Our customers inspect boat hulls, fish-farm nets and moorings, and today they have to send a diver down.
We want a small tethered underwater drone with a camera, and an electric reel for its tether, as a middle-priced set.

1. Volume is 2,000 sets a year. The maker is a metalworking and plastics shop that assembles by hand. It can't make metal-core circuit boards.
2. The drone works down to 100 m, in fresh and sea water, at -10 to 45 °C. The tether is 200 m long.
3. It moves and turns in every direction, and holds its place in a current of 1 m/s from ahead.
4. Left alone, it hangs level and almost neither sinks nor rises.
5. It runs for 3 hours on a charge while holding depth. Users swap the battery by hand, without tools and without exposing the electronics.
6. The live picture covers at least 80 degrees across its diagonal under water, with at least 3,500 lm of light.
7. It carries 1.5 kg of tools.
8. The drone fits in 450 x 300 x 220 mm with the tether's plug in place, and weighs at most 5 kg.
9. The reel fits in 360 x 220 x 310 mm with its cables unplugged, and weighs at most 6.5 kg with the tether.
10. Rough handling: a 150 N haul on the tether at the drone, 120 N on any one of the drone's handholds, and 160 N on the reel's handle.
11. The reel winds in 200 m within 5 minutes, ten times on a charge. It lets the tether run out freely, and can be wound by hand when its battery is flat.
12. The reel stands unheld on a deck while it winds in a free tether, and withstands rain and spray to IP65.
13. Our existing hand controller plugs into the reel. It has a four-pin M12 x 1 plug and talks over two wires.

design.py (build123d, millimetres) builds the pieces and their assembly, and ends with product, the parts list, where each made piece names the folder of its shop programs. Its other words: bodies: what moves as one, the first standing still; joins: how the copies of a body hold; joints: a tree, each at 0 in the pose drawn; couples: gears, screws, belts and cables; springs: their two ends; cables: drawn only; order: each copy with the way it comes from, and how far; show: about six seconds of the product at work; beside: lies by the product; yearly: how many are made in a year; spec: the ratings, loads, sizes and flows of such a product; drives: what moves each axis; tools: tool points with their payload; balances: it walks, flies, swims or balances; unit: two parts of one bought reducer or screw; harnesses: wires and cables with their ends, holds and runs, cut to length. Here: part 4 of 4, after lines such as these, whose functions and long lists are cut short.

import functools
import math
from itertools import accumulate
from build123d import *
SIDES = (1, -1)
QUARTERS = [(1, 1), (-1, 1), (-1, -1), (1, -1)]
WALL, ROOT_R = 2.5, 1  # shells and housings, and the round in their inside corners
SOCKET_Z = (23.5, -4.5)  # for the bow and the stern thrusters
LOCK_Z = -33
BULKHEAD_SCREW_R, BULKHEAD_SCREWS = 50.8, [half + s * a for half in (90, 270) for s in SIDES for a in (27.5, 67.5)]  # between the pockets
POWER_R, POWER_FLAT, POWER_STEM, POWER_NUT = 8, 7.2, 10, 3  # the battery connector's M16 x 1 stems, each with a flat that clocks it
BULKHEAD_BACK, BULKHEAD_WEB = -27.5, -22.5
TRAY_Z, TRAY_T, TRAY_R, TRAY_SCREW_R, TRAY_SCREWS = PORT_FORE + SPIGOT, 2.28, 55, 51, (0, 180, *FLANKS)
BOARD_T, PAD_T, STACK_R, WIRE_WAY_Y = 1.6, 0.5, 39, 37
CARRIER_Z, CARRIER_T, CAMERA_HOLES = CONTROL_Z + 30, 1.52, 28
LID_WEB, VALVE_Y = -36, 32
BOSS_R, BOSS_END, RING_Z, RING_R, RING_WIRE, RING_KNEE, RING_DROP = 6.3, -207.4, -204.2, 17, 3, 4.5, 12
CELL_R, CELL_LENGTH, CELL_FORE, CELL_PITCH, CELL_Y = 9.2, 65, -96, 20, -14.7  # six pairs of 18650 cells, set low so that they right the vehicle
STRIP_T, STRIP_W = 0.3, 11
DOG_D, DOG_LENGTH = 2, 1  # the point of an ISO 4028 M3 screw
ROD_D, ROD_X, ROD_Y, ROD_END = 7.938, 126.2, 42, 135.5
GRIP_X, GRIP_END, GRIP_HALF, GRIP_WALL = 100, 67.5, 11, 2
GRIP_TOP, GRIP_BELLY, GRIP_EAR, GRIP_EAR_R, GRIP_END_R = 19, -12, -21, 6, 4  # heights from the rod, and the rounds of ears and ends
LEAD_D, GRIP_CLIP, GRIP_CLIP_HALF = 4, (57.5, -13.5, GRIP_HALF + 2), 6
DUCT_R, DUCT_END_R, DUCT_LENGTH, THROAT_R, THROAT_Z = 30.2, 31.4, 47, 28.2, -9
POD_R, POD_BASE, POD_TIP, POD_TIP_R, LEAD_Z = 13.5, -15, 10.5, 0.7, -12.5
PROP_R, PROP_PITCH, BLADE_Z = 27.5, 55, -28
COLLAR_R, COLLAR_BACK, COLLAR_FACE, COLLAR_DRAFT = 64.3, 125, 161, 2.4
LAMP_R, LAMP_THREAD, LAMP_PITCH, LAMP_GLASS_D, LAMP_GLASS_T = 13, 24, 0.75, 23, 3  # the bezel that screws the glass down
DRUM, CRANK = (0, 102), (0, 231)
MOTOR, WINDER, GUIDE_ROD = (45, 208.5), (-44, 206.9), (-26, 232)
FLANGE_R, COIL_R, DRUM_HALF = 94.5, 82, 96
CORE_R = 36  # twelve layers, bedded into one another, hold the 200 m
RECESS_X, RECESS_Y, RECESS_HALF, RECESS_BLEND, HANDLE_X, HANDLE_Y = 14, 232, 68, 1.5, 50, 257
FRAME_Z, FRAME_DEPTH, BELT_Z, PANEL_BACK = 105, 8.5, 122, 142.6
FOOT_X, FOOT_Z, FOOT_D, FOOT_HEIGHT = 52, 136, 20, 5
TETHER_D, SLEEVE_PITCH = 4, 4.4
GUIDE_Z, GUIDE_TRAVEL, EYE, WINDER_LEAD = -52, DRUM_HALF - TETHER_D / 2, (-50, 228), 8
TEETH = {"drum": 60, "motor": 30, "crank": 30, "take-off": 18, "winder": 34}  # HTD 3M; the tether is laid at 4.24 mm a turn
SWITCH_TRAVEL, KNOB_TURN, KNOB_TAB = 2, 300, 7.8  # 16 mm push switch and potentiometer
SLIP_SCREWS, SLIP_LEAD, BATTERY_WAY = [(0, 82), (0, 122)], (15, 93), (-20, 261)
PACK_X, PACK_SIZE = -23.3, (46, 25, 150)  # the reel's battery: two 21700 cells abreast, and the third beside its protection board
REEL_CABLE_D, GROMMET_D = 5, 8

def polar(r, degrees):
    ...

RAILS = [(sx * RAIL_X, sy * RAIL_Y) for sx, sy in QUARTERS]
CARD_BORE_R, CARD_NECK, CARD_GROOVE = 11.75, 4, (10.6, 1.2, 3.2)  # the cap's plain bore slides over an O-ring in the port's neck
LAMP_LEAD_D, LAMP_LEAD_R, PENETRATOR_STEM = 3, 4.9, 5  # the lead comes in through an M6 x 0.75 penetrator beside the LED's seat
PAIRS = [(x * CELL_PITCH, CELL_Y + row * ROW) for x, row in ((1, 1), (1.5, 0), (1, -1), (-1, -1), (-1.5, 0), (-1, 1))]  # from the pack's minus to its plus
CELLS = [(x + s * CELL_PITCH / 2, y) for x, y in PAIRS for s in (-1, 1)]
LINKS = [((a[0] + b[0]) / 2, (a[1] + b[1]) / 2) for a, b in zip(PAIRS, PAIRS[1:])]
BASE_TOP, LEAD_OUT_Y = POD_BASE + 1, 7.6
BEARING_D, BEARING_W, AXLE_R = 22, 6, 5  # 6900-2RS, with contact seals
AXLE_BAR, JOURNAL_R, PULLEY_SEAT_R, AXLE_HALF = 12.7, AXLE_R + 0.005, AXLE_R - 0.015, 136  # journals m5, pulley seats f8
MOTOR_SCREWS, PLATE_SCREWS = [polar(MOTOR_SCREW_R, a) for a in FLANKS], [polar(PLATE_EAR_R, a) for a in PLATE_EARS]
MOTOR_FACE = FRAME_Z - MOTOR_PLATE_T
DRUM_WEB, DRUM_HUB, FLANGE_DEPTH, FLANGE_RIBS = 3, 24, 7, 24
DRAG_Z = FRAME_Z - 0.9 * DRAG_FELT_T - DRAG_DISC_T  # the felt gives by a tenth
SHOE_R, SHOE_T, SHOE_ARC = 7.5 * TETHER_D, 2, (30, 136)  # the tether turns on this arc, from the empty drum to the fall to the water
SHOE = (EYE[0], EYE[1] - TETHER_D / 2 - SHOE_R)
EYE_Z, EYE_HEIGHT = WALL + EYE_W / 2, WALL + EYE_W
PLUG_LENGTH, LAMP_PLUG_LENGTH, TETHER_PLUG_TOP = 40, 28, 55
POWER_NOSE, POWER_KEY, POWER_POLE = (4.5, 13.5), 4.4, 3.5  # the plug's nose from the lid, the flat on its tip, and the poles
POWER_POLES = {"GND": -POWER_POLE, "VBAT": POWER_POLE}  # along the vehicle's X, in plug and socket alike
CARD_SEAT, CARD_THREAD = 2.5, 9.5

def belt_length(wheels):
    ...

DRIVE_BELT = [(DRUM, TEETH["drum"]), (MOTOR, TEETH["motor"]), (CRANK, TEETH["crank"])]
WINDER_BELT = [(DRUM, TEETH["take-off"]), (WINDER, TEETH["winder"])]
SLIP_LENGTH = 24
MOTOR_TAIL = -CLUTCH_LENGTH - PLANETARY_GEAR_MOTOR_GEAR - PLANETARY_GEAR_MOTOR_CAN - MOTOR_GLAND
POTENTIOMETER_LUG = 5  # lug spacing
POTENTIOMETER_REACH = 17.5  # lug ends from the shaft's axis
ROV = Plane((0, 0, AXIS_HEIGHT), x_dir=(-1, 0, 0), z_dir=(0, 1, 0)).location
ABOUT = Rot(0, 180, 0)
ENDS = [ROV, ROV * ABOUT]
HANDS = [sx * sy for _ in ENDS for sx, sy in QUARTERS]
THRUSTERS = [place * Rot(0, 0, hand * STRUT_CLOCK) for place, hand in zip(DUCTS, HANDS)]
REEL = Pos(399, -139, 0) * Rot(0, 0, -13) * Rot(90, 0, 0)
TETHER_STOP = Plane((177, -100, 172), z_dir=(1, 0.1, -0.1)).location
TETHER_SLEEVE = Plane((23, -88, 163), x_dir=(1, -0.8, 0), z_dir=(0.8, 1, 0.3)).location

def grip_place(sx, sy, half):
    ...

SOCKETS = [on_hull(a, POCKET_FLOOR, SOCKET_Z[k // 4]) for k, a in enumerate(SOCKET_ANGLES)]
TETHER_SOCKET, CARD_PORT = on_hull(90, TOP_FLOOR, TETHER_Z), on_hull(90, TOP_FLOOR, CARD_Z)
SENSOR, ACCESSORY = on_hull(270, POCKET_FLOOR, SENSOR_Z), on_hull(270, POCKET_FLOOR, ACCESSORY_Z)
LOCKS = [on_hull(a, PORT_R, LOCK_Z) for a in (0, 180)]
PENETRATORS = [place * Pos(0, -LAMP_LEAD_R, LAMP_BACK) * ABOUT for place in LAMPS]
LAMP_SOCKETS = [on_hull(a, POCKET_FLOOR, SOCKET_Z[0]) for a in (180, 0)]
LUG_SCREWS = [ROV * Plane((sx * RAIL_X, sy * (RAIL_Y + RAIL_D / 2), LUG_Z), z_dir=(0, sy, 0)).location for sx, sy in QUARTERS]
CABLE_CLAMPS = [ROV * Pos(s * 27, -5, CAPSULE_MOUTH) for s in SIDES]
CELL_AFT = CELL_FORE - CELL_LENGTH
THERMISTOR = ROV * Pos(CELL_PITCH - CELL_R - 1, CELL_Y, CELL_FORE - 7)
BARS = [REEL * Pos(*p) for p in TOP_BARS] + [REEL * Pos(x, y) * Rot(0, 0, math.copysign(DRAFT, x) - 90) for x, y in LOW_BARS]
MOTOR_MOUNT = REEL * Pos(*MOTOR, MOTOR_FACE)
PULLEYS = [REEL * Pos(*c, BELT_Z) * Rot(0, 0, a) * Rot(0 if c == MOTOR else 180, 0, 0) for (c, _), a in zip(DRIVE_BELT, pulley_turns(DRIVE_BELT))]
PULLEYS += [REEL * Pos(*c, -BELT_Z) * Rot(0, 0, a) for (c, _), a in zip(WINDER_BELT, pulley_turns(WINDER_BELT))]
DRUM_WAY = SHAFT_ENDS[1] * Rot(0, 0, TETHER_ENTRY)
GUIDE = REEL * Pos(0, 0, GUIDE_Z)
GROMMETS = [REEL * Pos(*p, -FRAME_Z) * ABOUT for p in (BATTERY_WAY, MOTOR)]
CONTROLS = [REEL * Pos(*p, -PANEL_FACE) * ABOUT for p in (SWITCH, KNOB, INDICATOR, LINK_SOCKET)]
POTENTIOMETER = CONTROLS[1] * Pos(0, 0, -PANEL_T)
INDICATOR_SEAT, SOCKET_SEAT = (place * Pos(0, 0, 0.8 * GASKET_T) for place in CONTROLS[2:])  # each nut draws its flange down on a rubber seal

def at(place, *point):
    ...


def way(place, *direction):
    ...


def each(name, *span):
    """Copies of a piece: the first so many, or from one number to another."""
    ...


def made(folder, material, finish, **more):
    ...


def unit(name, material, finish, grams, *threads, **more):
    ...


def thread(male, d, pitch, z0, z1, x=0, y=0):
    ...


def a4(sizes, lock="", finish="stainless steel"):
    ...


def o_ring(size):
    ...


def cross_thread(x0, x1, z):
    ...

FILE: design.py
def pulley_unit(name, bore, grams, hub="hub"):
    return unit(f"toothed pulley {TEETH[name]}-3M-09 with a 20 mm {hub}, bored {bore} and tapped M4", ALLOY, "aluminium", grams, cross_thread(bore / 2, 10, -10))


def belt_unit(wheels):
    teeth = round(belt_length(wheels) / 3)
    return unit(f"timing belt HTD 3M, 3 mm pitch, 9 wide, endless, {3 * teeth} long, {teeth} teeth", "rubber", "black rubber", round(0.06 * teeth), flexible=True)


def standoff_unit(length, stud):
    first = thread(True, 3, 0.5, 0, -stud) if stud else thread(False, 3, 0.5, 0, 8)
    return unit(f"hexagon standoff M3 x {length}" + f" + {stud}" * bool(stud) + ", aluminium", ALLOY, "aluminium", round(0.065 * length, 1), first, thread(False, 3, 0.5, length, length - 8))


ALLOY, SHEET, STEEL = "aluminium 6061-T6", "aluminium 5052-H32", "stainless steel 316"
YELLOW, BLACK, GRAPHITE, ANODISED = "#f4cd12 plastic", "#141416 plastic", "#2c2c31 plastic", "#19191c anodised aluminium"
THRUSTER_MOTOR = "frameless brushless outrunner motor 1812, 330 KV, 22.2 V 100 W, potted for flooded running, sensorless"
GEAR_MOTOR = "planetary gear motor 36 mm, 12 V, 300 rpm, 0.6 N m, with electromagnetic output clutch and cable, sealed to IP65"
LEVEL_WIND = "reciprocating lead screw 12 x 8, stainless, with pawl nut"
PLUNGER = "index plunger M8x1, pin 4, travel 4, short, stainless, with rest position"
PUSH_SWITCH = "sealed latching push switch 16 mm, snap-in with panel gasket, IP65, 12 V 6 A"
SPEED_SETTER = "rotary potentiometer 16 mm, 10k linear, splined shaft 15, M7, with shaft and panel seals, IP65"
SEALED_BEARING = f"sealed stainless ball bearing 6900-2RS, {2 * AXLE_R} x {BEARING_D} x {BEARING_W}"
SLIP_RING = "through-bore slip ring with flange gasket, bore 12.7, 2 ways, 2 A, IP65"

PIECES = {
    "Port section": made("port_section", ALLOY, ANODISED),
    "Hull barrel": made("barrel", ALLOY, ANODISED),
    "Hull nose": made("nose", ALLOY, ANODISED),
    "Bezel": made("bezel", ALLOY, ANODISED),
    "Window gasket": made("window_gasket", "rubber NBR", "black rubber"),
    "Bulkhead": made("bulkhead", ALLOY, ANODISED),
    "Card cap": made("card_cap", ALLOY, ANODISED),
    "Board tray": made("board_tray", SHEET, "aluminium"),
    "Thermal pad": made("thermal_pad", "silicone", "grey rubber"),
    "Driver board": made("driver_board", "FR4", "green"),
    "Control board": made("control_board", "FR4", "green"),
    "Camera carrier": made("camera_carrier", SHEET, ANODISED),
    "Lens mask": made("lens_mask", "ABS", "#55565a plastic"),
    "Battery lid": made("battery_lid", ALLOY, ANODISED),
    "Battery capsule": made("battery_capsule", ALLOY, ANODISED),
    "Battery guide": made("battery_guide", "aluminium 6063-T6", ANODISED),
    "Battery protection board": made("battery_board", "FR4", "green"),
    "Cell holder": made("cell_holder", "PC V0", BLACK),
    "Link strip": made("link_strip", "steel DC01", "nickel"),  # the three strips' stock comes nickel plated
    "Bridge strip": made("bridge_strip", "steel DC01", "nickel"),
    "End strip": made("end_strip", "steel DC01", "nickel"),
    "Ring stud": made("ring_stud", ALLOY, ANODISED),
    "Ring boss": made("ring_boss", ALLOY, ANODISED),
    "Pull ring": made("pull_ring", STEEL, "stainless steel"),
    "Bow shell": made("bow_shell", "ASA", YELLOW),
    "Stern shell": made("stern_shell", "ASA", YELLOW),
    "Rail": made("rail", ALLOY, ANODISED),
    "Side rod": made("side_rod", ALLOY, ANODISED),
    "Outer grip": made("outer_grip", "ASA", YELLOW),
    "Inner grip": made("inner_grip", "ASA", YELLOW),
    "Float": made("float", "foam", "#e9e2c8 plastic"),  # rigid closed-cell polyurethane of a grade for 150 m
    "Trim weight": made("trim_weight", STEEL, "stainless steel"),
    "Duct A": made("duct_a", "PP-GF30", BLACK),
    "Duct B": made("duct_b", "PP-GF30", BLACK),
    "Right-hand propeller": made("right_propeller", "PBT-GF30", BLACK),
    "Left-hand propeller": made("left_propeller", "PBT-GF30", BLACK),
    "Motor base": made("motor_base", ALLOY, ANODISED),
    "Rotor cap": made("rotor_cap", ALLOY, ANODISED),
    "Motor shaft": made("motor_shaft", STEEL, "stainless steel"),
    "Lamp pod": made("lamp_pod", ALLOY, ANODISED),
    "Lamp bezel": made("lamp_bezel", ALLOY, ANODISED),
    "Lamp board": made("lamp_board", "FR4", "white"),
    "Lamp reflector": made("lamp_reflector", ALLOY, "aluminium"),
    "Lamp strap": made("lamp_strap", SHEET, ANODISED),
    "Reel housing tether side": made("tether_side_housing", "ASA", GRAPHITE),
    "Reel housing handle side": made("handle_side_housing", "ASA", GRAPHITE),
    "Reel handle": made("handle", "aluminium 6063-T6", "#2c2c31 anodised aluminium"),
    "Crank panel": made("crank_panel", "ASA", YELLOW),
    "Control panel": made("control_panel", "ASA", YELLOW),
    "Bay gasket": made("bay_gasket", "foam", "black rubber"),  # closed-cell
    "Crank frame": made("crank_frame", "PP-GF30", BLACK),
    "Control frame": made("control_frame", "PP-GF30", BLACK),
    "Tie bar": made("tie_bar", ALLOY, ANODISED),
    "Drum axle": made("drum_axle", ALLOY, ANODISED),
    "Drum half": made("drum_half", "PP-GF30", BLACK),
    "Drag spring": made("drag_spring", "stainless steel 304", "stainless steel"),
    "Drag disc": made("drag_disc", STEEL, "stainless steel"),
    "Drag washer": made("drag_washer", "felt", "grey felt"),
    "Motor plate": made("motor_plate", STEEL, "stainless steel"),
    "Crank shaft": made("crank_shaft", ALLOY, ANODISED),
    "Crank hub": made("crank_hub", "PA6-GF30", GRAPHITE),
    "Tether guide": made("tether_guide", "acetal (POM)", BLACK),
    "Guide lid": made("guide_lid", "acetal (POM)", BLACK),
    "Guide rod": made("guide_rod", STEEL, "stainless steel"),
    "Battery shelf": made("battery_shelf", SHEET, ANODISED),
    "Battery strap": made("battery_strap", SHEET, ANODISED),
    "Reel board": made("reel_board", "FR4", "green"),
    "Camera window": unit("toughened glass disc 50 x 5", "glass", "clear", 24),
    "Lamp window": unit(f"toughened glass disc {LAMP_GLASS_D} x {LAMP_GLASS_T}", "glass", "clear", 3.1),
    "Camera": unit("4K camera module with encoder, 1/2.3 inch, f/1.8, 152 degrees, 5 V 3 W", ALLOY, "black", 40,
                   *[thread(False, 2, 0.4, 0, 9, sx * CAMERA_HOLES / 2, sy * CAMERA_HOLES / 2) for sx, sy in QUARTERS]),
    "Thruster stator": unit(THRUSTER_MOTOR, "epoxy-potted copper and steel", "copper", 17),
    "Thruster rotor": unit(THRUSTER_MOTOR, "stainless steel 430", "stainless steel", 16),
    "Motor bush": unit("flanged plain bush 3 x 4.5 x 5, flange 7.5, bearing grade for running under water", "PPS", "dark grey plastic", 0.1),
    "Thrust washer": unit("ground thrust washer 3 x 8 x 1", STEEL, "stainless steel", 0.34),
    "Thruster socket": unit("sealed M12 socket with M10x1 stem, O-ring and leads, 3 pins, 6 A, 20 bar", ALLOY, ANODISED, 5, thread(True, 10, 1, 0, -8), thread(True, 12, 1, 3, 11)),
    "Accessory socket": unit("sealed M12 socket with M10x1 stem, O-ring and leads, 5 pins, 4 A, 20 bar", ALLOY, ANODISED, 5, thread(True, 10, 1, 0, -8), thread(True, 12, 1, 3, 11)),
    "Blanking cap": unit("pressure cap M12x1 with O-ring, 20 bar", ALLOY, ANODISED, 2.5, thread(False, 12, 1, 4, 11)),
    "Thruster plug": unit("field-wireable underwater plug M12x1 with cable gland and boot, 3 pins, 6 A, 20 bar", "PA6", BLACK, 8, thread(False, 12, 1, 4, 11)),
    "Lamp socket": unit("sealed M8 socket with M10x1 stem, O-ring and leads, 3 pins, 3 A, 20 bar", ALLOY, ANODISED, 4, thread(True, 10, 1, 0, -8), thread(True, 8, 1, 3, 11)),
    "Lamp plug": unit("moulded underwater plug M8x1 on its lead, 3 pins, 3 A, 20 bar", "PVC", BLACK, 3, thread(False, 8, 1, 4, 11)),
    "Lamp penetrator": unit("cable penetrator M6x0.75 with O-ring and compression gland for a 3 mm cable, 30 bar", ALLOY, ANODISED, 1.3, thread(True, 6, 0.75, 0, -PENETRATOR_STEM)),
    "Depth sensor": unit("depth and temperature sensor M10x1 with O-ring, 30 bar, I2C, 3.3 V", ALLOY, ANODISED, 6, thread(True, 10, 1, 0, -8)),
    "Tether socket": unit("sealed flange socket M14x1 with O-ring, 4 pins, 20 bar", ALLOY, ANODISED, 10, thread(True, 14, 1, 5, 13)),
    "Tether plug": unit("underwater tether plug with lock nut M14x1, 4 pins", ALLOY, ANODISED, 20, thread(False, 14, 1, 6, 13)),
    "Card port": unit("sealed flange socket for a microSD card, M22x1, with O-ring", ALLOY, ANODISED, 16, thread(True, 22, 1, CARD_SEAT + CARD_NECK, CARD_SEAT + CARD_THREAD)),
    "Power socket": unit("keyed sealed power socket, M16x1 stem with flat and O-ring, 2 floating pins, 30 A, 20 bar", "PPS-GF40", BLACK, 9, thread(True, 16, 1, 0, POWER_STEM)),
    "Power plug": unit("keyed sealed power plug, M16x1 stem with flat and O-rings, 2 pins, 30 A, 20 bar", "PPS-GF40", BLACK, 11, thread(True, 16, 1, 0, -POWER_STEM)),
    "Power nut": unit("panel nut M16x1", "nickel brass", "nickel", 2.8, thread(False, 16, 1, 0, POWER_NUT)),
    "Relief valve": unit("pressure relief valve M10x1 with O-ring, opens outward at 0.5 bar, tight to 30 bar from outside", ALLOY, ANODISED, 4, thread(True, 10, 1, 0, -7)),
    "Lock body": unit(PLUNGER, STEEL, "black", 7, thread(True, 8, 1, 0, -4.3)),
    "Lock pin": unit(PLUNGER, STEEL, "black", 3),
    "Cell": unit("lithium-ion cell 18650, 3.7 V 2.2 Ah, 10 A", "steel DC01", "steel", 44),
    "Cable clamp": unit("self-adhesive cable clamp 10 x 10 for a 3.6 mm wire", "PA6", BLACK, 0.25),
    "Thermistor": unit("NTC thermistor 10k in an epoxy head, with leads", "epoxy", BLACK, 0.2),
    "Tether sleeve": unit("twin swage sleeve for two 4 mm cables", ALLOY, ANODISED, 1.3),
    "Tether stop": unit("rubber ball stop 16 mm for a 4 mm cable", "rubber EPDM", "black rubber", 2.3),
    "Board spacer": standoff_unit(30, 0), "Standoff": standoff_unit(30, 6), "Lid standoff": standoff_unit(30, 3), "Holder standoff": standoff_unit(45, 8),
    "Hull O-ring": o_ring("108x2"), "Bulkhead O-ring": o_ring("84.5x2"), "Window O-ring": o_ring("49.5x1.5"), "Cap O-ring": o_ring("21x1.5"), "Lamp O-ring": o_ring("21x1.5"),
    "Lamp window O-ring": o_ring("19x1.5"),
    "Lug set screw": unit("set screw with dog point ISO 4028 M3 x 4, with nylon locking patch", STEEL, "stainless steel", 0.17, thread(True, 3, 0.5, 0, DOG_LENGTH - 4)),
    "Grip pin": unit("coiled spring pin ISO 8750 3 x 18", "stainless spring steel 301", "stainless steel", 0.7),
    **a4({"ISO7045 M2x6": ["Bezel screw", "Camera screw"], "ISO7045 M2.5x5": ["Flange screw"],
          "ISO7045 M3x8": ["Tray screw", "Carrier screw", "Holder screw", "Handle screw", "Housing screw", "Slip ring screw", "Reel motor screw", "Motor plate screw"],
          "ISO7045 M3x10": ["Driver board screw", "Rail screw", "Frame screw", "Shelf screw"], "ISO7045 M3x12": ["Boss screw"], "ISO7045 M3x14": ["Rod screw"], "ISO7045 M4x10": ["Crank hub screw"],
          "ISO10642 M3x6": ["Hull screw"], "ISO10642 M3x8": ["Bulkhead screw"], "ISO10642 M3x10": ["Keel screw"],
          "ISO4026 M4x4": ["Slip ring set screw"], "ISO4026 M4x6": ["Pulley set screw"]}, " with nylon locking patch"),
    **a4({"TAPPING 2.2x6.5": ["Grip screw", "Guide screw", "Follower screw"], "TAPPING 2.9x9.5": ["Duct screw", "Strap screw", "Drum screw", "Panel screw"], "TAPPING 2.9x6.5": ["Reel board screw"],
          "ISO7089 M3": ["Reel motor washer"], "DIN6799 2.3": ["Shaft clip"], "ISO2338 4x30": ["Drive pin"], SEALED_BEARING: ["Bearing inner ring", "Bearing outer ring"]}),
    **a4({"ISO7045 M1.6x8": ["Motor screw"], "ISO7045 M2x6": ["Hub screw"]}, " with nylon locking patch", "black"),
    "Circlip": unit("shaft circlip DIN 471 10 x 1, groove 9.6 x 1.1", "stainless spring steel 301", "stainless steel", 0.4, flexible=True),
    "Reel foot": unit(f"self-adhesive rubber foot {FOOT_D} x {FOOT_HEIGHT}", "rubber EPDM", "black rubber", 1.9),
    "Grommet": unit("sealing grommet for an 8 mm hole and a 5 mm cable, IP67", "rubber EPDM", "black rubber", 0.4),
    "Sealing washer": unit("nylon sealing washer 2.9 x 6.5 x 0.5", "PA6", BLACK, 0.015),
    "Tether coil": unit("tether cable, 200 m, 4 mm, one pair with aramid, foamed jacket", "TPU", YELLOW, 2400),
    "Slip ring stator": unit(SLIP_RING, "PA6-GF30", BLACK, 30, *[thread(False, 3, 0.5, 0, 6, x - DRUM[0], y - DRUM[1]) for x, y in SLIP_SCREWS]),
    "Slip ring rotor": unit(SLIP_RING, ALLOY, "aluminium", 18, cross_thread(AXLE_BAR / 2, 11, SLIP_LENGTH + 4)),
    "Reel motor": unit(GEAR_MOTOR, "zinc steel", "grey zinc steel", 215),
    "Reel gearbox": unit(GEAR_MOTOR, "steel and zinc", "steel", 151.8),
    "Reel clutch": unit(GEAR_MOTOR, "steel and copper", "zinc steel", 190, *[thread(False, 3, 0.5, 0, -7, x, y) for x, y in MOTOR_SCREWS]),
    "Reel motor shaft": unit(GEAR_MOTOR, "steel C45", "steel", 11),
    "Drum pulley": pulley_unit("drum", 10, 88), "Motor pulley": pulley_unit("motor", 8, 24), "Crank pulley": pulley_unit("crank", 10, 23),
    "Take-off pulley": pulley_unit("take-off", 10, 9), "Winder pulley": pulley_unit("winder", 10, 36, "friction hub that slips at 0.15 N m"),
    "Drive belt": belt_unit(DRIVE_BELT), "Winder belt": belt_unit(WINDER_BELT),
    "Reciprocating screw": unit(LEVEL_WIND, "stainless steel 304", "stainless steel", 190),
    "Follower nut": unit(LEVEL_WIND, "phosphor bronze", "bronze", 20),
    "Reel battery": unit("lithium-ion battery pack 11.1 V 4.8 Ah, 3S1P, with protection and thermistor, potted in its case with its cable, IP67", "ABS", BLACK, 290),
    "Power switch": unit(PUSH_SWITCH, "PA6", BLACK, 5),
    "Power button": unit(PUSH_SWITCH, "PA6", BLACK, 0.8),
    "Speed potentiometer": unit(SPEED_SETTER, "zinc steel", "zinc steel", 6.5, thread(True, 7, 0.75, 1, 7)),
    "Potentiometer shaft": unit(SPEED_SETTER, ALLOY, "aluminium", 1.6),
    "Potentiometer nut": unit(SPEED_SETTER, "nickel brass", "nickel", 0.8, thread(False, 7, 0.75, 2, 4.5)),
    "Speed knob": unit("push-on control knob 26 mm for a knurled 6 mm shaft", "ASA", BLACK, 5),
    "Indicator": unit("potted LED indicator M8x0.75, IP67, 2 V 10 mA", "PC", "green plastic", 1, thread(True, 8, 0.75, 0, -12)),
    "Indicator seal": unit("flat rubber sealing washer 8 x 11 x 1", "rubber EPDM", "black rubber", 0.05),
    "Indicator nut": unit("panel nut M8x0.75", STEEL, "stainless steel", 1.3, thread(False, 8, 0.75, 0, 3)),
    "Controller socket": unit("potted panel socket M12x1, 4 pins, 3 A, IP67 mated or not", ALLOY, ANODISED, 7, thread(True, 12, 1, 0, -12), thread(True, 12, 1, 2, 8)),
    "Socket seal": unit("flat rubber sealing washer 12 x 16 x 1", "rubber EPDM", "black rubber", 0.1),
    "Socket nut": unit("panel nut M12x1", STEEL, "stainless steel", 2, thread(False, 12, 1, 0, 3)),
    "Controller plug": unit("cable plug with lock nut M12x1 and O-ring, 4 pins, IP67", ALLOY, ANODISED, 12, thread(False, 12, 1, 3, 8)),
}


def put(copies, direction=None, travel=30, **more):
    return {"put": [copies] if isinstance(copies, str) else copies, **({"from": direction, "travel": travel} if direction else {}), **more}


def group(name, steps, direction, travel):
    return [{"group": name, "steps": steps}, put("@" + name, direction, travel)]


def singly(copies, places, travel=20, direction=(0, 0, 1)):
    return [put(copy, way(place, *direction), travel) for copy, place in zip(copies, places)]


FORE, AFT, UP, DOWN = [0, 1, 0], [0, -1, 0], [0, 0, 1], [0, 0, -1]
CRANK_WAY, CONTROL_WAY, RIGHT, LEFT = way(REEL, 0, 0, 1), way(REEL, 0, 0, -1), way(REEL, 1, 0, 0), way(REEL, -1, 0, 0)
THRUSTER_NAMES = [f"{end} {'upper' if sy > 0 else 'lower'} {'port' if sx * s > 0 else 'starboard'} propeller" for end, s in (("bow", 1), ("stern", -1)) for sx, sy in QUARTERS]


def duct_of(k):
    return f"Duct {'AB'[k % 2]}-{k // 2 + 1}"


def propeller_of(k):
    return f"{('Right', 'Left')[k % 2]}-hand propeller-{k // 2 + 1}"


def thruster_steps(k):
    n, out, back, aside = k + 1, way(THRUSTERS[k], 0, 0, 1), way(THRUSTERS[k], 0, 0, -1), way(THRUSTERS[k], 0, -1, 0)
    rotor = [put(f"Rotor cap-{n}"), put(f"Motor shaft-{n}", out, 10), put(f"Shaft clip-{2 * n}", aside, 15), put(f"Thruster rotor-{n}", out)]
    return [*group(f"thruster {n}", [
        put(f"Motor base-{n}"), put(f"Thruster stator-{n}", back), put(f"Motor bush-{2 * n - 1}", out, 12), put(f"Motor bush-{2 * n}", back, 10), *group(f"rotor {n}", rotor, back, 30),
        put(f"Thrust washer-{n}", out, 10), put(f"Shaft clip-{2 * n - 1}", aside, 15), put(duct_of(k), out, 60), put(each("Motor screw", 3 * n - 2, 3 * n), out),
        put(propeller_of(k), back, 40), put(each("Hub screw", 2 * n - 1, 2 * n), back, 20)], back, 60), put(each("Duct screw", 2 * n - 1, 2 * n), AFT if k < 4 else FORE, 40)]


def lamp_steps(n):
    lamp = [put(f"Lamp pod-{n}"), put(f"Lamp penetrator-{n}", AFT, 12), put(f"Lamp board-{n}", FORE, 12),
            *(put(f"Lamp {name}-{n}", FORE, 12) for name in ("reflector", "window O-ring", "window", "bezel")), put(f"Lamp O-ring-{n}", AFT, 20)]
    return [*group(f"lamp {n}", lamp, AFT, 40), put(f"Lamp strap-{n}", AFT), put(each("Strap screw", 2 * n - 1, 2 * n), AFT)]


def handle_steps(n):
    outward, inward = (way(grip_place(*QUARTERS[n - 1], half), 0, 0, 1) for half in SIDES)
    outer = put(f"Outer grip-{n}", outward)
    trimmed = [put(each("Float", 3 * n - 2, 3 * n), UP), outer] if n < 3 else [outer, put(f"Trim weight-{n - 2}", inward)]
    return group(f"handle {n}", [put(f"Side rod-{n}"), put(each("Grip pin", 2 * n - 1, 2 * n), DOWN if n < 3 else UP, 20), *trimmed,
                                 put(f"Inner grip-{n}", inward), put(each("Grip screw", 3 * n - 2, 3 * n), inward)], AFT, 60)


HULL_STEPS = [
    put("Port section-1"), *singly(each("Thruster socket", 8), SOCKETS), *singly(each("Lamp socket", 2), LAMP_SOCKETS), put(["Depth sensor-1", "Accessory socket-1"], DOWN),
    put(["Tether socket-1", "Card port-1"], UP), put(each("Flange screw", 4), UP), put(each("Hull O-ring", 2), FORE),
    *group("driver stack", [put("Board tray-1"), put("Thermal pad-1", AFT), put("Driver board-1", AFT), put(each("Driver board screw", 4), AFT), put(each("Board spacer", 4), FORE)], FORE, 40),
    put(each("Tray screw", 6), FORE, 45), put("Control board-1", FORE), put(each("Standoff", 4), FORE),
    *group("camera", [put("Camera carrier-1"), put("Camera-1", FORE), put(each("Camera screw", 4), AFT), put("Lens mask-1", FORE)], FORE, 30), put(each("Carrier screw", 4), FORE, 45),
    *group("bulkhead", [put("Bulkhead-1"), put("Bulkhead O-ring-1", FORE), put("Power socket-1", AFT), put("Power nut-1", FORE)], AFT, 40), put(each("Bulkhead screw", len(BULKHEAD_SCREWS)), AFT),
    put("Hull barrel-1", FORE, 130),
    *group("nose", [put("Hull nose-1"), put(each("Hull O-ring", 3, 4), AFT), put("Window gasket-1", FORE), put("Camera window-1", FORE), put("Window O-ring-1", FORE),
                    put("Bezel-1", FORE), put(each("Bezel screw", 4), FORE)], FORE, 70),
    *singly(each("Hull screw", 4), LOCKS * 2), put("Cap O-ring-1", UP), put("Card cap-1", UP), put("Blanking cap-1", DOWN)]

FRAME_STEPS = [
    put(each("Rail", 4), AFT, 300), *singly(each("Lug set screw", 4), LUG_SCREWS),
    *group("bow", [put("Bow shell-1"), *lamp_steps(1), *lamp_steps(2), *(s for k in range(4) for s in thruster_steps(k))], FORE, 100), put(each("Rail screw", 4), FORE, 60),
    *(s for n in range(1, 5) for s in handle_steps(n)), put(["Rod screw-1", "Rod screw-4"], [-1, 0, 0]), put(["Rod screw-2", "Rod screw-3"], [1, 0, 0]),
    *group("stern", [put("Stern shell-1"), *(s for k in range(4, 8) for s in thruster_steps(k))], AFT, 70), put(each("Rail screw", 5, 8), AFT, 50),
    put(["Rod screw-5", "Rod screw-8"], [1, 0, 0]), put(["Rod screw-6", "Rod screw-7"], [-1, 0, 0]),
    *singly(each("Thruster plug", 8), SOCKETS, 15), *singly(each("Lamp plug", 2), LAMP_SOCKETS, 15)]

LINK_STRIPS = ["Link strip-1", "Link strip-2", "Bridge strip-1", "Link strip-3", "Link strip-4"]
BATTERY_STEPS = [
    put("Battery lid-1"), put(each("Cable clamp", 2), AFT), put(["Power plug-1", "Relief valve-1"], FORE), put("Power nut-2", AFT), put(each("Hull O-ring", 5, 6), AFT),
    put(each("Lid standoff", 3), AFT), put("Battery protection board-1", AFT), put(each("Standoff", 5, 7), AFT),
    *group("cell block", [put("Cell holder-1"), put(each("Cell", 12), AFT, 20), put("Thermistor-1", FORE, 15), put(["Link strip-2", "Link strip-3", *each("End strip", 2)], FORE, 15)], AFT, 40),
    put(each("Holder standoff", 3), AFT, 70), put("Cell holder-2", AFT), put(each("Holder screw", 3), AFT), put(LINK_STRIPS[::2], AFT),
    *group("capsule", [put("Battery capsule-1"), put("Ring stud-1", AFT), put("Pull ring-1", AFT), put("Ring boss-1", AFT), put("Boss screw-1", AFT)], AFT, 130),
    *singly(each("Hull screw", 5, 6), LOCKS), put("Battery guide-1", DOWN), put("Keel screw-1", DOWN)]


def bearing(n, direction):
    return [put([f"Bearing outer ring-{n}", f"Bearing inner ring-{n}"], direction, 45), put(f"Circlip-{n}", direction, 40)]


def belt_steps(belt, names, first, direction):
    """A belt slides on together with its flanged pulleys."""
    drive = group(belt.lower(), [put([f"{name} pulley-1" for name in names]), put(f"{belt}-1", direction)], direction, 40)
    return drive + [put(f"Pulley set screw-{n}", path=[way(PULLEYS[n - 1], 14, 0, 0), [40 * v for v in direction]]) for n, _ in enumerate(names, first)]


REEL_STEPS = [
    put("Crank frame-1"), put(each("Tie bar", 4), CONTROL_WAY), put(each("Frame screw", 4), CRANK_WAY),
    *group("gear motor", [put(["Reel motor-1", "Reel gearbox-1", "Reel clutch-1", "Reel motor shaft-1"]), put("Motor plate-1", CRANK_WAY), put(each("Reel motor screw", 4), CRANK_WAY)], CONTROL_WAY, 30),
    put(each("Reel motor washer", 3), CRANK_WAY), put("Motor plate screw-1", CRANK_WAY),  # left slack until the belt is on
    *group("drum", [put("Drum axle-1"), put("Drive pin-1", RIGHT), put("Drum half-1", CRANK_WAY, 140), put("Drum half-2", CONTROL_WAY, 140), put(each("Drum screw", 2), CRANK_WAY, 120),
                    put(each("Drum screw", 3, 4), CONTROL_WAY, 120), put("Drag spring-1", CRANK_WAY, 120), put("Drag disc-1", CRANK_WAY, 45), put("Drag washer-1", CRANK_WAY, 45),
                    *group("slip ring", [put(["Slip ring stator-1", "Slip ring rotor-1"]), put("Slip ring set screw-1", RIGHT, 10)], CONTROL_WAY, 70), put("Tether coil-1", in_place="wound")], CONTROL_WAY, 250),
    put("Crank shaft-1", CONTROL_WAY, 260), put("Guide rod-1", CONTROL_WAY),
    *group("level wind", [put(["Reciprocating screw-1", "Follower nut-1"]), put("Tether guide-1", CRANK_WAY, 210), put(each("Follower screw", 2), CONTROL_WAY),
                          put("Guide lid-1", CRANK_WAY), put(each("Guide screw", 2), CRANK_WAY)], CONTROL_WAY, 250),
    *group("control frame", [put("Control frame-1"), put(each("Grommet", 2), CONTROL_WAY, 10), put("Bay gasket-1", CONTROL_WAY, 45)], CONTROL_WAY, 40),
    put(each("Frame screw", 5, 8), CONTROL_WAY), put(each("Slip ring screw", 2), CONTROL_WAY),
    *(step for n in range(1, 7) for step in bearing(n, CRANK_WAY if n % 2 else CONTROL_WAY)),
    *belt_steps("Drive belt", ("Drum", "Motor", "Crank"), 1, CRANK_WAY), put(each("Motor plate screw", 2, 3), CRANK_WAY),  # the motor is pulled outward, and all three screws are locked
    *belt_steps("Winder belt", ("Take-off", "Winder"), 4, CONTROL_WAY),
    put("Battery shelf-1", UP), put("Reel battery-1", UP), put("Battery strap-1", UP), put(each("Shelf screw", 2), UP, 40),
    put("Reel board-1", CONTROL_WAY), put(each("Reel board screw", 2), CONTROL_WAY),
    *group("control panel", [put("Control panel-1"), put(["Indicator seal-1", "Socket seal-1"], CONTROL_WAY), put(["Power switch-1", "Power button-1", "Indicator-1", "Controller socket-1"], CONTROL_WAY),
                             put(["Speed potentiometer-1", "Potentiometer shaft-1", "Indicator nut-1", "Socket nut-1"], CRANK_WAY),
                             put("Potentiometer nut-1", CONTROL_WAY), put("Speed knob-1", CONTROL_WAY)], CONTROL_WAY, 45),
    put(each("Sealing washer", 6), CONTROL_WAY), put(each("Panel screw", 6), CONTROL_WAY), put("Crank panel-1", CRANK_WAY, 45),
    *group("handle side", [put("Reel housing handle side-1"), put("Reel handle-1", RIGHT), put(each("Handle screw", 2), CRANK_WAY, 15), put(each("Handle screw", 3, 4), CONTROL_WAY, 15),
                           put(each("Reel foot", 3, 4), DOWN)], RIGHT, 100),
    put("Reel housing tether side-1", LEFT, 100), put(each("Reel foot", 2), DOWN), put(each("Housing screw", 2), LEFT), put(each("Housing screw", 3, 4), RIGHT, 70),
    put(each("Housing screw", 5, 6), way(BARS[2], 1, 0, 0)), put(each("Housing screw", 7, 8), way(BARS[3], 1, 0, 0)),
    put("Crank hub-1", CRANK_WAY), put("Crank hub screw-1", CRANK_WAY), put("Controller plug-1", CONTROL_WAY)]


def copies_in(steps):
    return [copy for step in steps for copy in (copies_in(step["steps"]) if "group" in step else step["put"]) if not copy.startswith("@")]


def hinge(name, place, **more):
    return {"name": name, "type": "hinge", "on": "frame", "moves": name, "at": at(place), "axis": way(place, 0, 0, 1), **more}


def manoeuvres(*thrusts):
    turned, steps = [0] * 8, []
    for n, thrust in enumerate(thrusts, 1):
        turned = [t + 720 * hand * push for t, hand, push in zip(turned, HANDS, thrust)]
        steps.append({"move": {**dict(zip(THRUSTER_NAMES, turned)), "drum": 720 * n}, "seconds": 1.3, "steady": True})
    return steps


# Supply rails and what they feed
#   VBAT   22.2 V, 20 A (the firmware's cap): 6S2P cells, 25 A fuse and switches on the protection board, power plug and socket, driver board.
#          Each thruster has its driver U1 to U8 there (8 A peak), a pigtail to its hull socket, and a three-core lead.
#          The drivers sleep without WAKE. STOP turns all eight off at start-up, on loss of the tether's signal and at low voltage.
#   FUSED  22.2 V, 5 A fuse on the driver board: over the link to the main switch, which the hand controller closes through the tether's pair.
#   VSYS   22.2 V, behind that switch: converters, two 1.3 A lamp drivers, and the accessory socket (2 A fuse), which is dead until the pilot switches it on.
#   +5V    2 A: camera and card port.   +3V3  1 A: controller, inertial sensor, modem, depth sensor.
#   CHARGE 25.2 V, 2.9 A: from the charger, through two pins of the tether socket and a diode, to FUSED.
#   Reel   11.1 V, 4 A fuse: pack, power switch, motor driver (2.9 A), clutch (0.4 A), knob and indicator. The tether's pair passes the slip ring to the controller socket.
#          Switched off, the clutch is open and the drum pays out against its drag. Switched on it is shut: at knob zero, or after 0.3 s at the current limit, the shorted motor brakes the drum.
#          If the tether starts to pull the reel over, a tilt switch drops motor and clutch, and it falls back on its feet. Either trip lasts until the knob has been back at zero.
# Water cools the thrusters and the lamps: in air the thrusters run for 30 s at most, and a thermal cut-out in each lamp opens at 77 C.
LINK = ["FUSED", "FUSED", "GND", "GND", "STOP", "WAKE", "SDA", "SCL"]
TETHER_PINS = ["TETHER_A", "TETHER_B", "CHARGE", "GND"]
CARD_PINS = ["+5V", "USB_N", "USB_P", "GND"]
SENSOR_PINS = ["+3V3", "AUX_SCL", "AUX_SDA", "GND"]
ACCESSORY_PINS = ["VACC", "GND", "ACC_TX", "ACC_RX", "GND"]
CAMERA_PINS = ["+5V", "GND", "ETH_TX_P", "ETH_TX_N", "ETH_RX_P", "ETH_RX_N", "CAM_TX", "CAM_RX", "USB_N", "USB_P"]
TAP_PINS = ["TAP1", "TAP2", "TAP3", "TAP4", "TAP5", "NTC", "BNEG"]
PANEL_PINS = ["FUSED", "+12V", "+5V", "KNOB", "GND", "LAMP", "GND"]
DRIVE_PINS = ["M1", "M2", "+12V", "CLUTCH"]
CHANNELS = [64, 116, 244, 296, 159, 21, 339, 201]  # where each thruster's driver lies on its board
COLOURS = {"GND": "black", "BNEG": "black", **dict.fromkeys(("VBAT", "CELLS", "VACC", "CHARGE", "FUSED", "+12V", "+5V", "+3V3"), "red")}


def end(copy, by, place, point, out, **more):
    return {"on": copy, "by": by, "at": at(place, *point), "out": way(place, *out), **more}


def header(board, ref, **more):
    return {"board": board, "ref": ref, **more}


def hold(by, place, point, along, **more):
    return {"by": by, "at": at(place, *point), "along": way(place, *along), **more}


def led(place, *points):
    return [at(place, *p) for p in points]


def wires(nets, source, target, size, amps, first=1):
    colours = ("yellow", "blue", "white", "pink", "orange", "brown", "grey", "violet")
    return [[net, f"{source}.{k + 1}", f"{target}.{k + first}", f"{size} {COLOURS.get(net, colours[(k + first - 1) % 8])}", amps] for k, net in enumerate(nets)]


def loom(name, after, a, run, b, nets, size, amps, cover=None, **holds):
    """Single wires between two ends."""
    via = ["a", *run, "b"]
    return {"name": name, "after": after, "ends": {"a": a, "b": b}, "holds": holds, "runs": [{"via": via, "cover": cover} if cover else via], "wires": wires(nets, "a", "b", size, amps)}


def cable(nets, source, target, kind, d, amps):
    return {"kind": kind, "d": d, "from": source, "to": target, "cores": [[net, str(k + 1), str(k + 1), ("yellow", "blue", "white", "brown")[k], amps] for k, net in enumerate(nets)]}


def lead(name, after, a, run, b, nets, kind, d, amps, **holds):
    """A jacketed cable between two ends."""
    return {"name": name, "after": after, "ends": {"a": a, "b": b}, "holds": holds, "runs": [["a", *run, "b"]], "cables": [cable(nets, "a", "b", kind, d, amps)]}


def thruster_wiring(k):
    n, bow, (sx, sy), place = k + 1, k < 4, QUARTERS[k % 4], ENDS[k // 4]
    phases, z = [f"{phase}_{n}" for phase in "UVW"], abs(SOCKET_Z[k // 4])
    grip = QUARTERS.index((sx if bow else -sx, sy)) + 1

    def mirrored(*points):
        return led(place, *[(sx * x, sy * y, along) for x, y, along in points])

    # The pigtails are plugged into the driver board while it is still held off the hull
    return [loom(f"Thruster {n} pigtail", "Flange screw-1", end(f"Thruster socket-{n}", "lead", SOCKETS[k], (0, 0, -8), (0, 0, -1)),
                 [80 if bow else 110], header("Driver board-1", f"J{n}", fitted_in_place=True, keyed="numbered sleeve and length"), phases, "AWG20 silicone", 4),
            lead(f"Thruster {n} lead", f"Thruster plug-{n}", end(f"Thruster stator-{n}", "lead", THRUSTERS[k], (0, LEAD_OUT_Y + 1.9, LEAD_Z), (0, 1, 0)),
                 [106, *(at(THRUSTERS[k], 0, DUCT_R + out, LEAD_Z) for out in (-3, 3)), *mirrored((56, 60, 98), (66, 46, 83), (84, 30, 75)), "clip", 100, *mirrored((85, 40, 0.55 * z + 26), (80, 68, z + 5))],
                 end(f"Thruster socket-{n}", "M12 3", SOCKETS[k], (0, 0, PLUG_LENGTH), (0, 0, 1), drawn=f"Thruster plug-{n}", fitted_in_place=True, amps=6, keyed="numbered sleeve and length"),
                 phases, "3x0.5 black PUR cable", LEAD_D, 4,
                 clip=hold(f"Inner grip-{grip}", place, (sx * (GRIP_X - GRIP_CLIP[2]), sy * (ROD_Y + GRIP_CLIP[1]), GRIP_CLIP[0]), (0, 0, -1)))]


def through_stack(x, sy):
    """Through the wire way at the top or bottom of driver board and tray."""
    return led(ROV, (x, sy * 36, 44), (x, sy * WIRE_WAY_Y, TRAY_Z + 2))


def pigtail(copy, place, depth, run, ref, nets, size, amps, cover=None, **plug):
    """A socket's own leads, whose contacts go into their housing once the socket is in the hull."""
    return loom(f"{copy} pigtail", "Tray screw-1", end(copy, "lead", place, (0, 0, -depth), (0, 0, -1)), run, header("Control board-1", ref, fitted_in_place=True, **plug), nets, size, amps, cover)


def lamp_wiring(n, sx):
    nets, socket, gland = [f"LAMP{n}_A", f"LAMP{n}_K"], LAMP_SOCKETS[n - 1], PENETRATORS[n - 1]
    return [pigtail(f"Lamp socket-{n}", socket, 8, [120, at(ROV, 22 * sx, -14, 24), *through_stack(4 * sx, -1)], f"J{5 + n}", nets, "AWG24 silicone", 1.3, keyed="numbered sleeve"),
            {"name": f"Lamp {n} lead", "after": f"Lamp board-{n}",
             "ends": {"plug": end(f"Lamp socket-{n}", "M8 3", socket, (0, 0, LAMP_PLUG_LENGTH), (0, 0, 1), drawn=f"Lamp plug-{n}", after=f"Lamp plug-{n}"),
                      "strip": hold("strip", gland, (0, 0, 1 - PENETRATOR_STEM), (0, 0, -1), on=f"Lamp penetrator-{n}"), "board": header(f"Lamp board-{n}", "J1", out=AFT)},
             "holds": {"gland": hold(f"Lamp penetrator-{n}", gland, (0, 0, 6), (0, 0, -1))},
             "runs": [["plug", 135.5, *led(ROV, (sx * 96, 0, 42), (sx * 76, 0, 72), (sx * 65, 0, 100)), "gland", 10, "strip", 8, "board"]],
             "cables": [cable(nets, "plug", "strip", "2x0.25 black PUR cable", LAMP_LEAD_D, 1.3)], "wires": wires([f"{net}>{net[-1]}" for net in nets], "strip", "board", "0.25 mm2 PTFE", 1.3)}]

def bay_lead(name, n, source, wet, ref, dry, nets, mm2, amps):
    """A unit's own cable: its jacket ends behind the grommet, and its cores go on to the board."""
    return {"name": name, "after": "Reel board screw-1",
            "ends": {"unit": source, "strip": hold("strip", GROMMETS[n - 1], (0, 0, 9), (0, 0, 1)), "board": header("Reel board-1", ref, fitted_in_place=True)},
            "holds": {"grommet": hold(f"Grommet-{n}", GROMMETS[n - 1], (0, 0, WALL / 2), (0, 0, 1))},
            "runs": [["unit", wet, "grommet", 8, "strip", *dry, "board"]],
            "cables": [cable(nets, "unit", "strip", f"{len(nets)}x{mm2} black PUR cable", REEL_CABLE_D, amps)], "wires": wires(nets, "strip", "board", f"{mm2} mm2", amps)}


def on_strip(copy, point, fore=True, lean=(0, 0), **more):
    return end(copy, "solder", ROV, (*point, CELL_FORE + STRIP_T if fore else CELL_AFT - STRIP_T), Vector(*lean, 1 if fore else -1).normalized(), **more)


GUARD = "Battery protection board-1"
TETHER_OUT = [296, -74, 205]
WIND_ON = math.degrees(math.atan2(DRUM[1] - SHOE[1], DRUM[0] - SHOE[0]) + math.acos((SHOE_R - COIL_R) / math.dist(SHOE, DRUM)))  # where the tether leaves the shoe and meets the coil
GROUND_LOOP = [[x, y, TETHER_D / 2] for x, y in ((584, 11), (630, 21), (692, 49), (735, 20), (715, -45), (662, -86), (627, -102), (604, -77), (614, -34), (659, -13), (690, -35))]
GROUND_LOOP += [[684, -75, 1.5 * TETHER_D], [646, -124, TETHER_D / 2], [590, -124, TETHER_D / 2]]
HARNESSES = [
    *(harness for k in range(8) for harness in thruster_wiring(k)), *lamp_wiring(1, -1), *lamp_wiring(2, 1),
    pigtail("Tether socket-1", TETHER_SOCKET, 9, [130, at(ROV, 2, 32, 8), *through_stack(3, 1)], "J2", TETHER_PINS, "AWG24 silicone", 2.9, "twisted"),
    pigtail("Card port-1", CARD_PORT, 9, [95, *through_stack(-3, 1)], "J3", CARD_PINS, "AWG28", 0.2, "twisted"),
    pigtail("Depth sensor-1", SENSOR, 8, [100, *through_stack(1.3, -1)], "J4", SENSOR_PINS, "AWG28", 0.01),
    pigtail("Accessory socket-1", ACCESSORY, 8, [125, at(ROV, -3, -30, 12), *through_stack(-1.3, -1)], "J5", ACCESSORY_PINS, "AWG26", 2),
    loom("Board link", "Tray screw-1", header("Driver board-1", "J10"), [55], header("Control board-1", "J1"), LINK, "AWG22 silicone", 2.2),
    loom("Camera lead", "Standoff-1", header("Control board-1", "J8"), [60], end("Camera-1", "lead", ROV, (0, 0, CARRIER_Z + CARRIER_T), (0, 0, -1)), CAMERA_PINS, "AWG28", 0.6, "twisted"),
    loom("Power inlet", "Tray screw-1", header("Driver board-1", "J9"), [90], end("Power socket-1", "solder", ROV, (0, 0, BULKHEAD_BACK + POWER_STEM), (0, 0, 1), row=way(ROV, 1, 0, 0), pitch=2 * POWER_POLE),
         sorted(POWER_POLES, key=POWER_POLES.get), "AWG14 silicone", 20),
    *(loom(f"Battery outlet {net}", "Power nut-2", end("Power plug-1", "solder", ROV, (x, 0, LID_WEB - POWER_STEM), (0, 0, -1)), [58, at(ROV, 4 * x, 17, -54), "clamp", 78, *led(ROV, (7 * x, -26, -50), (0, -30, -55 + x))],
           header(GUARD, ref, out=FORE), [net], "AWG14 silicone", 20, clamp=hold(f"Cable clamp-{n}", CABLE_CLAMPS[n - 1], (0, 0, -3.5), (0, -1, 0)))
      for n, net, ref, x in ((1, "VBAT", "J3", POWER_POLES["VBAT"]), (2, "GND", "J4", POWER_POLES["GND"]))),
    loom("Pack plus", "Holder screw-1", on_strip("End strip-2", PAIRS[-1], lean=(1.7, -2.3), after="End strip-2"), [61], header(GUARD, "J1", out=AFT), ["CELLS"], "AWG14 silicone", 20),
    loom("Pack minus", "Holder screw-1", on_strip("End strip-1", CELLS[0], lean=(3, -0.7), after="End strip-1"), [39], header(GUARD, "J2", out=AFT), ["BNEG"], "AWG14 silicone", 20),
    {"name": "Cell taps", "after": "Bridge strip-1",
     "ends": {"board": header(GUARD, "J5"), "ntc": end("Thermistor-1", "lead", THERMISTOR, (0, 0, 6), (0, 0, 1)),
              **{f"tap{n}": on_strip(strip, point, n % 2 == 0) for n, (strip, point) in enumerate(zip(LINK_STRIPS, LINKS), 1)}},
     "holds": {"fore": {"at": at(ROV, -3, 0, CELL_FORE + 7), "along": way(ROV, 0.5, -0.85, 0)}, "aft": {"at": at(ROV, 0, CELL_Y, CELL_AFT), "along": AFT}},
     "runs": [["board", 22, "fore", 85, at(ROV, 0, CELL_Y, CELL_FORE - 8), "aft"], ["fore", 25, "ntc"],
              *(["aft" if n % 2 else "fore", length, f"tap{n}"] for n, length in enumerate((32, 45, 21, 38, 32), 1))],
     "wires": [*(wire for n in range(1, 6) for wire in wires([f"TAP{n}"], f"tap{n}", "board", "AWG26", 0.05, n)), *wires(TAP_PINS[5:], "ntc", "board", "AWG28", 0.001, 6)]},
    bay_lead("Reel battery lead", 1, end("Reel battery-1", "lead", REEL, (*BATTERY_WAY, -PACK_SIZE[2] / 2), (0, 0, -1)), 31.4,
             "J1", [130, *led(REEL, (-16, 240, -126), (0, 205, -124), (20, 182, -137))], ["CELLS", "GND"], 0.5, 2.4),
    bay_lead("Reel motor lead", 2, end("Reel motor-1", "lead", MOTOR_MOUNT, (0, 0, MOTOR_TAIL), (0, 0, -1)), 78, "J3", [85, at(REEL, 38, 180, -132)], DRIVE_PINS, 0.34, 2),
    loom("Slip ring lead", "Reel board screw-1", end("Slip ring stator-1", "lead", REEL, (*SLIP_LEAD, -FRAME_Z), (0, 0, -1)), [55, at(REEL, 19, 97, -122)], header("Reel board-1", "J5", fitted_in_place=True),
         TETHER_PINS[:2], "AWG26", 0.1, "twisted"),
    loom("Drum lead", "Tether coil-1", end("Slip ring rotor-1", "lead", DRUM_WAY, (8.7, 0, FRAME_Z - SLIP_LENGTH - 8), (0, 0, -1)), [58, *led(DRUM_WAY, (17, 0, 62), (25, 0, 78))],
         end("Tether coil-1", "lead", DRUM_WAY, (CORE_R, 0, DRUM_HALF - 4), (-1, 0, 0)), TETHER_PINS[:2], "AWG26", 0.1, "twisted"),
    loom("Controller socket lead", "Reel board screw-1", end("Controller socket-1", "solder", SOCKET_SEAT, (0, 0, -12), (0, 0, -1), row=RIGHT, pitch=2.2), [90], header("Reel board-1", "J4"),
         TETHER_PINS, "AWG24 silicone", 2.4, "twisted"),
    {"name": "Reel controls", "after": "Reel board screw-1",
     "ends": {"board": header("Reel board-1", "J2"), "switch": end("Power switch-1", "solder", CONTROLS[0], (0, 0, -14), (0, 0, -1), row=RIGHT, pitch=3),
              "knob": end("Speed potentiometer-1", "solder", POTENTIOMETER, (0, -POTENTIOMETER_REACH, -3.55), (0, -1, 0), row=RIGHT, pitch=POTENTIOMETER_LUG),
              "lamp": end("Indicator-1", "solder", INDICATOR_SEAT, (0, 0, -12), (0, 0, -1), row=RIGHT, pitch=3)},
     "holds": {"fork": {"at": at(REEL, 46, 195, -138), "along": way(REEL, -0.6, 0.8, 0)}},
     "runs": [["board", 60, "fork", 75, "switch"], ["fork", 50, at(REEL, 28, 178, -140), "knob"], ["fork", 105, "lamp"]],
     "wires": [*wires(PANEL_PINS[:2], "switch", "board", "AWG22 silicone", 2.4), *wires(PANEL_PINS[2:5], "knob", "board", "AWG26", 0.001, 3), *wires(PANEL_PINS[5:], "lamp", "board", "AWG26", 0.01, 6)]},
    lead("Tether", "Tether plug-1", end("Tether plug-1", "mould", TETHER_SOCKET, (0, 0, TETHER_PLUG_TOP), (0, 0, 1)),
         [150, [1, -13, 210], [12, -21, 223], [28, -33, 217], [38, -44, 201], [40, -58, 182], "down",
          143, *led(ROV, (6.5, 79, -121), (8.4, 79, -138), (0, 79.5, -147), (-8.4, 79, -138), (-8.2, 79, -121)), "up",
          174, [45, -77, 172], [66, -78, 184], [84, -85, 190], [100, -94, 177], [120, -98, 172], "stop", 139, [226, -89, 162], [268, -80, 166], [292, -76, 189]],
         {"by": "open", "at": TETHER_OUT, "out": DOWN}, TETHER_PINS[:2], "2x0.14 yellow flex cable", TETHER_D, 0.1,
         down=hold("Tether sleeve-1", TETHER_SLEEVE, (-SLEEVE_PITCH / 2, 0, 0), (0, 0, -1)), up=hold("Tether sleeve-1", TETHER_SLEEVE, (SLEEVE_PITCH / 2, 0, 0), (0, 0, 1)),
         stop=hold("Tether stop-1", TETHER_STOP, (0, 0, 0), (0, 0, 1))),
    lead("Controller lead", "Tether plug-1", end("Controller plug-1", "mould", SOCKET_SEAT, (0, 0, 38), (0, 0, 1)),
         [163, [490, 58, 38], [531, 38, 8]], {"by": "open", "at": GROUND_LOOP[0], "out": [-1, 0, 0]}, TETHER_PINS[:2], "2x0.14 yellow flex cable", TETHER_D, 0.1),
]

product = {
    "name": "Tethered underwater ROV with electric reel",
    "yearly": 2000,
    "pieces": PIECES,
    "bodies": {
        "frame": ["Port section-1"],
        **{name: [f"Thruster rotor-{n}", f"Rotor cap-{n}", f"Motor shaft-{n}", f"Thrust washer-{n}", *each("Shaft clip", 2 * n - 1, 2 * n), propeller_of(n - 1), *each("Hub screw", 2 * n - 1, 2 * n)]
           for n, name in enumerate(THRUSTER_NAMES, 1)},
        "battery": [copy for copy in copies_in(BATTERY_STEPS) if copy != "Pull ring-1"],
        "pull ring": ["Pull ring-1"], "port lock": ["Lock pin-1"], "starboard lock": ["Lock pin-2"],
        "drum": ["Drum axle-1", "Drive pin-1", *each("Drum half", 2), *each("Drum screw", 4), "Tether coil-1", "Slip ring rotor-1", "Slip ring set screw-1", *each("Bearing inner ring", 2), *each("Circlip", 2),
                 "Drum pulley-1", "Take-off pulley-1", "Pulley set screw-1", "Pulley set screw-4", "Drag spring-1", "Drag disc-1"],
        "reel motor": ["Reel motor shaft-1", "Motor pulley-1", "Pulley set screw-2"],
        "crank": ["Crank shaft-1", "Crank hub-1", "Crank hub screw-1", "Crank pulley-1", "Pulley set screw-3", *each("Bearing inner ring", 3, 4), *each("Circlip", 3, 4)],
        "winder": ["Reciprocating screw-1", "Winder pulley-1", "Pulley set screw-5", *each("Bearing inner ring", 5, 6), *each("Circlip", 5, 6)],
        "guide": ["Tether guide-1", "Follower nut-1", "Guide lid-1", *each("Guide screw", 2), *each("Follower screw", 2)],
        "power button": ["Power button-1"], "speed knob": ["Speed knob-1", "Potentiometer shaft-1"]},
    "joins": [
        *(join for n in range(1, 9) for join in (
            [f"Thruster stator-{n}", f"Motor base-{n}", "glue"], [f"Motor bush-{2 * n - 1}", f"Motor base-{n}", "press"], [f"Motor bush-{2 * n}", f"Motor base-{n}", "press"],
            [f"Motor shaft-{n}", f"Rotor cap-{n}", "press"], [f"Rotor cap-{n}", f"Thruster rotor-{n}", "press"])),
        *([f"Lamp board-{n}", f"Lamp pod-{n}", "glue"] for n in (1, 2)),
        *([pin, f"Side rod-{k // 2 + 1}", "press"] for k, pin in enumerate(each("Grip pin", 8))),
        *([clamp, "Battery lid-1", "glue"] for clamp in each("Cable clamp", 2)),
        ["Lens mask-1", "Camera-1", "glue"], ["Thermistor-1", "Cell-3", "glue"], ["Battery guide-1", "Battery capsule-1", "glue"], ["Ring stud-1", "Battery capsule-1", "weld"],
        *([cell_copy, holder, "glue"] for cell_copy in each("Cell", 12) for holder in each("Cell holder", 2)),
        *([strip, cell_copy, "weld"] for n, strip in enumerate(LINK_STRIPS, 1) for cell_copy in each("Cell", 2 * n - 1, 2 * n + 2)),  # resistance spot welds
        *([f"End strip-{n}", cell_copy, "weld"] for n, first in ((1, 1), (2, 11)) for cell_copy in each("Cell", first, first + 1)),
        *([f"Bearing outer ring-{n}", "Crank frame-1" if n % 2 else "Control frame-1", "press"] for n in range(1, 7)),
        *([f"Bearing inner ring-{2 * k + n}", shaft, "press"] for k, shaft in enumerate(("Drum axle-1", "Crank shaft-1", "Reciprocating screw-1")) for n in (1, 2)),
        ["Drive pin-1", "Drum axle-1", "press"],
        ["Reel battery-1", "Battery shelf-1", "glue"],  # the pack lies on double-sided tape
        ["Power switch-1", "Control panel-1", "snap"], ["Speed knob-1", "Potentiometer shaft-1", "press"],
        *([f"Reel foot-{n}", f"Reel housing {'tether' if n < 3 else 'handle'} side-1", "glue"] for n in range(1, 5))],
    "joints": [
        *(hinge(name, place * Pos(0, 0, BLADE_Z)) for name, place in zip(THRUSTER_NAMES, THRUSTERS)),
        hinge("drum", REEL * Pos(*DRUM), holds_by=["Drag washer-1", "Drag disc-1"]),
        *(hinge(name, REEL * Pos(*centre, z)) for name, centre, z in (("reel motor", MOTOR, MOTOR_FACE), ("crank", CRANK, 0), ("winder", WINDER, 0))),
        hinge("guide", GUIDE * Pos(*WINDER), type="slide", range=[s * GUIDE_TRAVEL - GUIDE_Z - EYE_Z for s in (-1, 1)]),
        hinge("power button", CONTROLS[0], type="slide", range=[-SWITCH_TRAVEL, 0], holds_by=["Power switch-1", "Power button-1"]),
        hinge("speed knob", POTENTIOMETER, range=[-KNOB_TURN, 0], holds_by=["Speed potentiometer-1", "Potentiometer shaft-1"]),
        # A plunger's own spring holds its pin in, and a quarter turn of the knob rests it out
        *(hinge(name, place, type="slide", range=[0, 4], holds_by=[f"Lock body-{n}", f"Lock pin-{n}"]) for n, (name, place) in enumerate(zip(("port lock", "starboard lock"), LOCKS), 1)),
        hinge("battery", ROV * Pos(0, 0, LOCK_Z) * ABOUT, type="slide", range=[0, 150], comes_out=True, after={"port lock": 4, "starboard lock": 4}, holds_by=["Lock pin-1", "Battery lid-1"]),
        hinge("pull ring", ROV * Pos(0, 0, RING_Z) * Rot(0, 90, 0), on="battery", slack=True, holds_by="hand")],
    "couples": [
        {"follows": "reel motor", "drive": "drum", "between": ["Motor pulley-1", "Drum pulley-1"], "belt": "Drive belt-1"},
        {"follows": "crank", "drive": "drum", "between": ["Crank pulley-1", "Drum pulley-1"], "belt": "Drive belt-1"},
        {"follows": "winder", "drive": "drum", "between": ["Winder pulley-1", "Take-off pulley-1"], "belt": "Winder belt-1"},
        # One stroke: at each end the pawl turns into the other groove and the guide runs back
        {"follows": "guide", "drive": "winder", "ratio": WINDER_LEAD / 360, "between": ["Follower nut-1", "Reciprocating screw-1"], "unit": True}],
    "springs": [{"copy": "Drag spring-1", "from": ["drum", at(REEL, *DRUM, DRUM_HUB)], "to": ["drum", at(REEL, *DRUM, DRAG_Z)]}],
    "drives": [
        *({"joint": name, "by": [f"Thruster stator-{n}", f"Thruster rotor-{n}"], "rated": 0.1, "peak": 0.16, "speed": 42000} for n, name in enumerate(THRUSTER_NAMES, 1)),
        {"joint": "drum", "by": ["Reel clutch-1", "Reel motor shaft-1"], "rated": 1.15, "peak": 1.7, "speed": 830}],  # the peak is what the driver's 2.9 A give
    "tools": [{"on": "Rail-3", "at": at(ROV, *RAILS[2], 22), "payload_kg": 1.5}],  # an attachment is screwed to both lower rails
    "balances": True,  # the vehicle swims, but the reel stays ashore
    "harnesses": HARNESSES,
    "cables": [{"d": TETHER_D, "finish": YELLOW,  # harness, this run through the guide's eye and the coil are one unbroken tether
                "through": [["frame", TETHER_OUT, UP], ["guide", at(GUIDE, -FLANGE_R, EYE[1], EYE_Z), RIGHT], ["guide", at(GUIDE, *EYE, EYE_Z), RIGHT],
                            *(["guide", at(GUIDE * Pos(*centre), *polar(r + TETHER_D / 2, WIND_ON), EYE_Z), way(REEL, *polar(1, WIND_ON - 90), 0)] for centre, r in ((SHOE, SHOE_R), (DRUM, COIL_R)))]},
               {"d": TETHER_D, "finish": YELLOW,
                "through": [["frame", point, list((Vector(after) - Vector(before)).normalized())]
                            for before, point, after in zip(GROUND_LOOP[:1] + GROUND_LOOP, GROUND_LOOP, GROUND_LOOP[1:] + GROUND_LOOP[-1:])]}],
    "order": [*HULL_STEPS, *FRAME_STEPS, *group("battery", BATTERY_STEPS, AFT, 150), *(put([f"Lock body-{n}", f"Lock pin-{n}"], way(place, 0, 0, 1), 20) for n, place in enumerate(LOCKS, 1)),
              *group("reel", REEL_STEPS, UP, 50), put(["Tether sleeve-1", "Tether stop-1"], UP), put("Tether plug-1", UP)],  # sleeve, ball and plug come on the tether
    "beside": ["Reel housing tether side-1", "Reel housing handle side-1"],  # the reel is a machine of its own, which only the tether ties to the vehicle
    "show": [{"light": True, "seconds": 0.5},
             *manoeuvres((1, 1, 1, 1, -1, -1, -1, -1), (-1, -1, 1, 1, -1, -1, 1, 1), (1, -1, -1, 1, -1, 1, 1, -1), (1, -1, -1, 1, 1, -1, -1, 1)),
             {"move": {"drum": 0}, "seconds": 2}],
    "spec": {"grams": 10400,  # vehicle 4.5 kg, bare reel 3.5 kg, neutral tether estimated 2.4 kg
             "volts": 22.2, "watts": 33, "run_hours": 3, "depth_m": 100,  # the vehicle's alone, with its mean draw while it holds depth
             "celsius": [-10, 45], "use": "outdoor, wet",
             "loads": [{"on": "Stern shell-1", "newtons": 150, "way": AFT, "at": at(ENDS[1], 0, 80, COLLAR_BACK)},  # estimated: a haul on the tether, and a snatch at each handle
                       {"on": "Outer grip-1", "newtons": 120, "way": UP, "at": at(ROV, GRIP_X + 2, ROD_Y + GRIP_BELLY, 0)},
                       {"on": "Pull ring-1", "newtons": 100, "way": DOWN, "at": at(ROV, 0, -RING_DROP - RING_R, RING_Z)},  # in use it swings aft first
                       {"on": "Reel handle-1", "newtons": 160, "way": UP, "at": at(REEL, HANDLE_X + 10, HANDLE_Y, 0)}]},
}
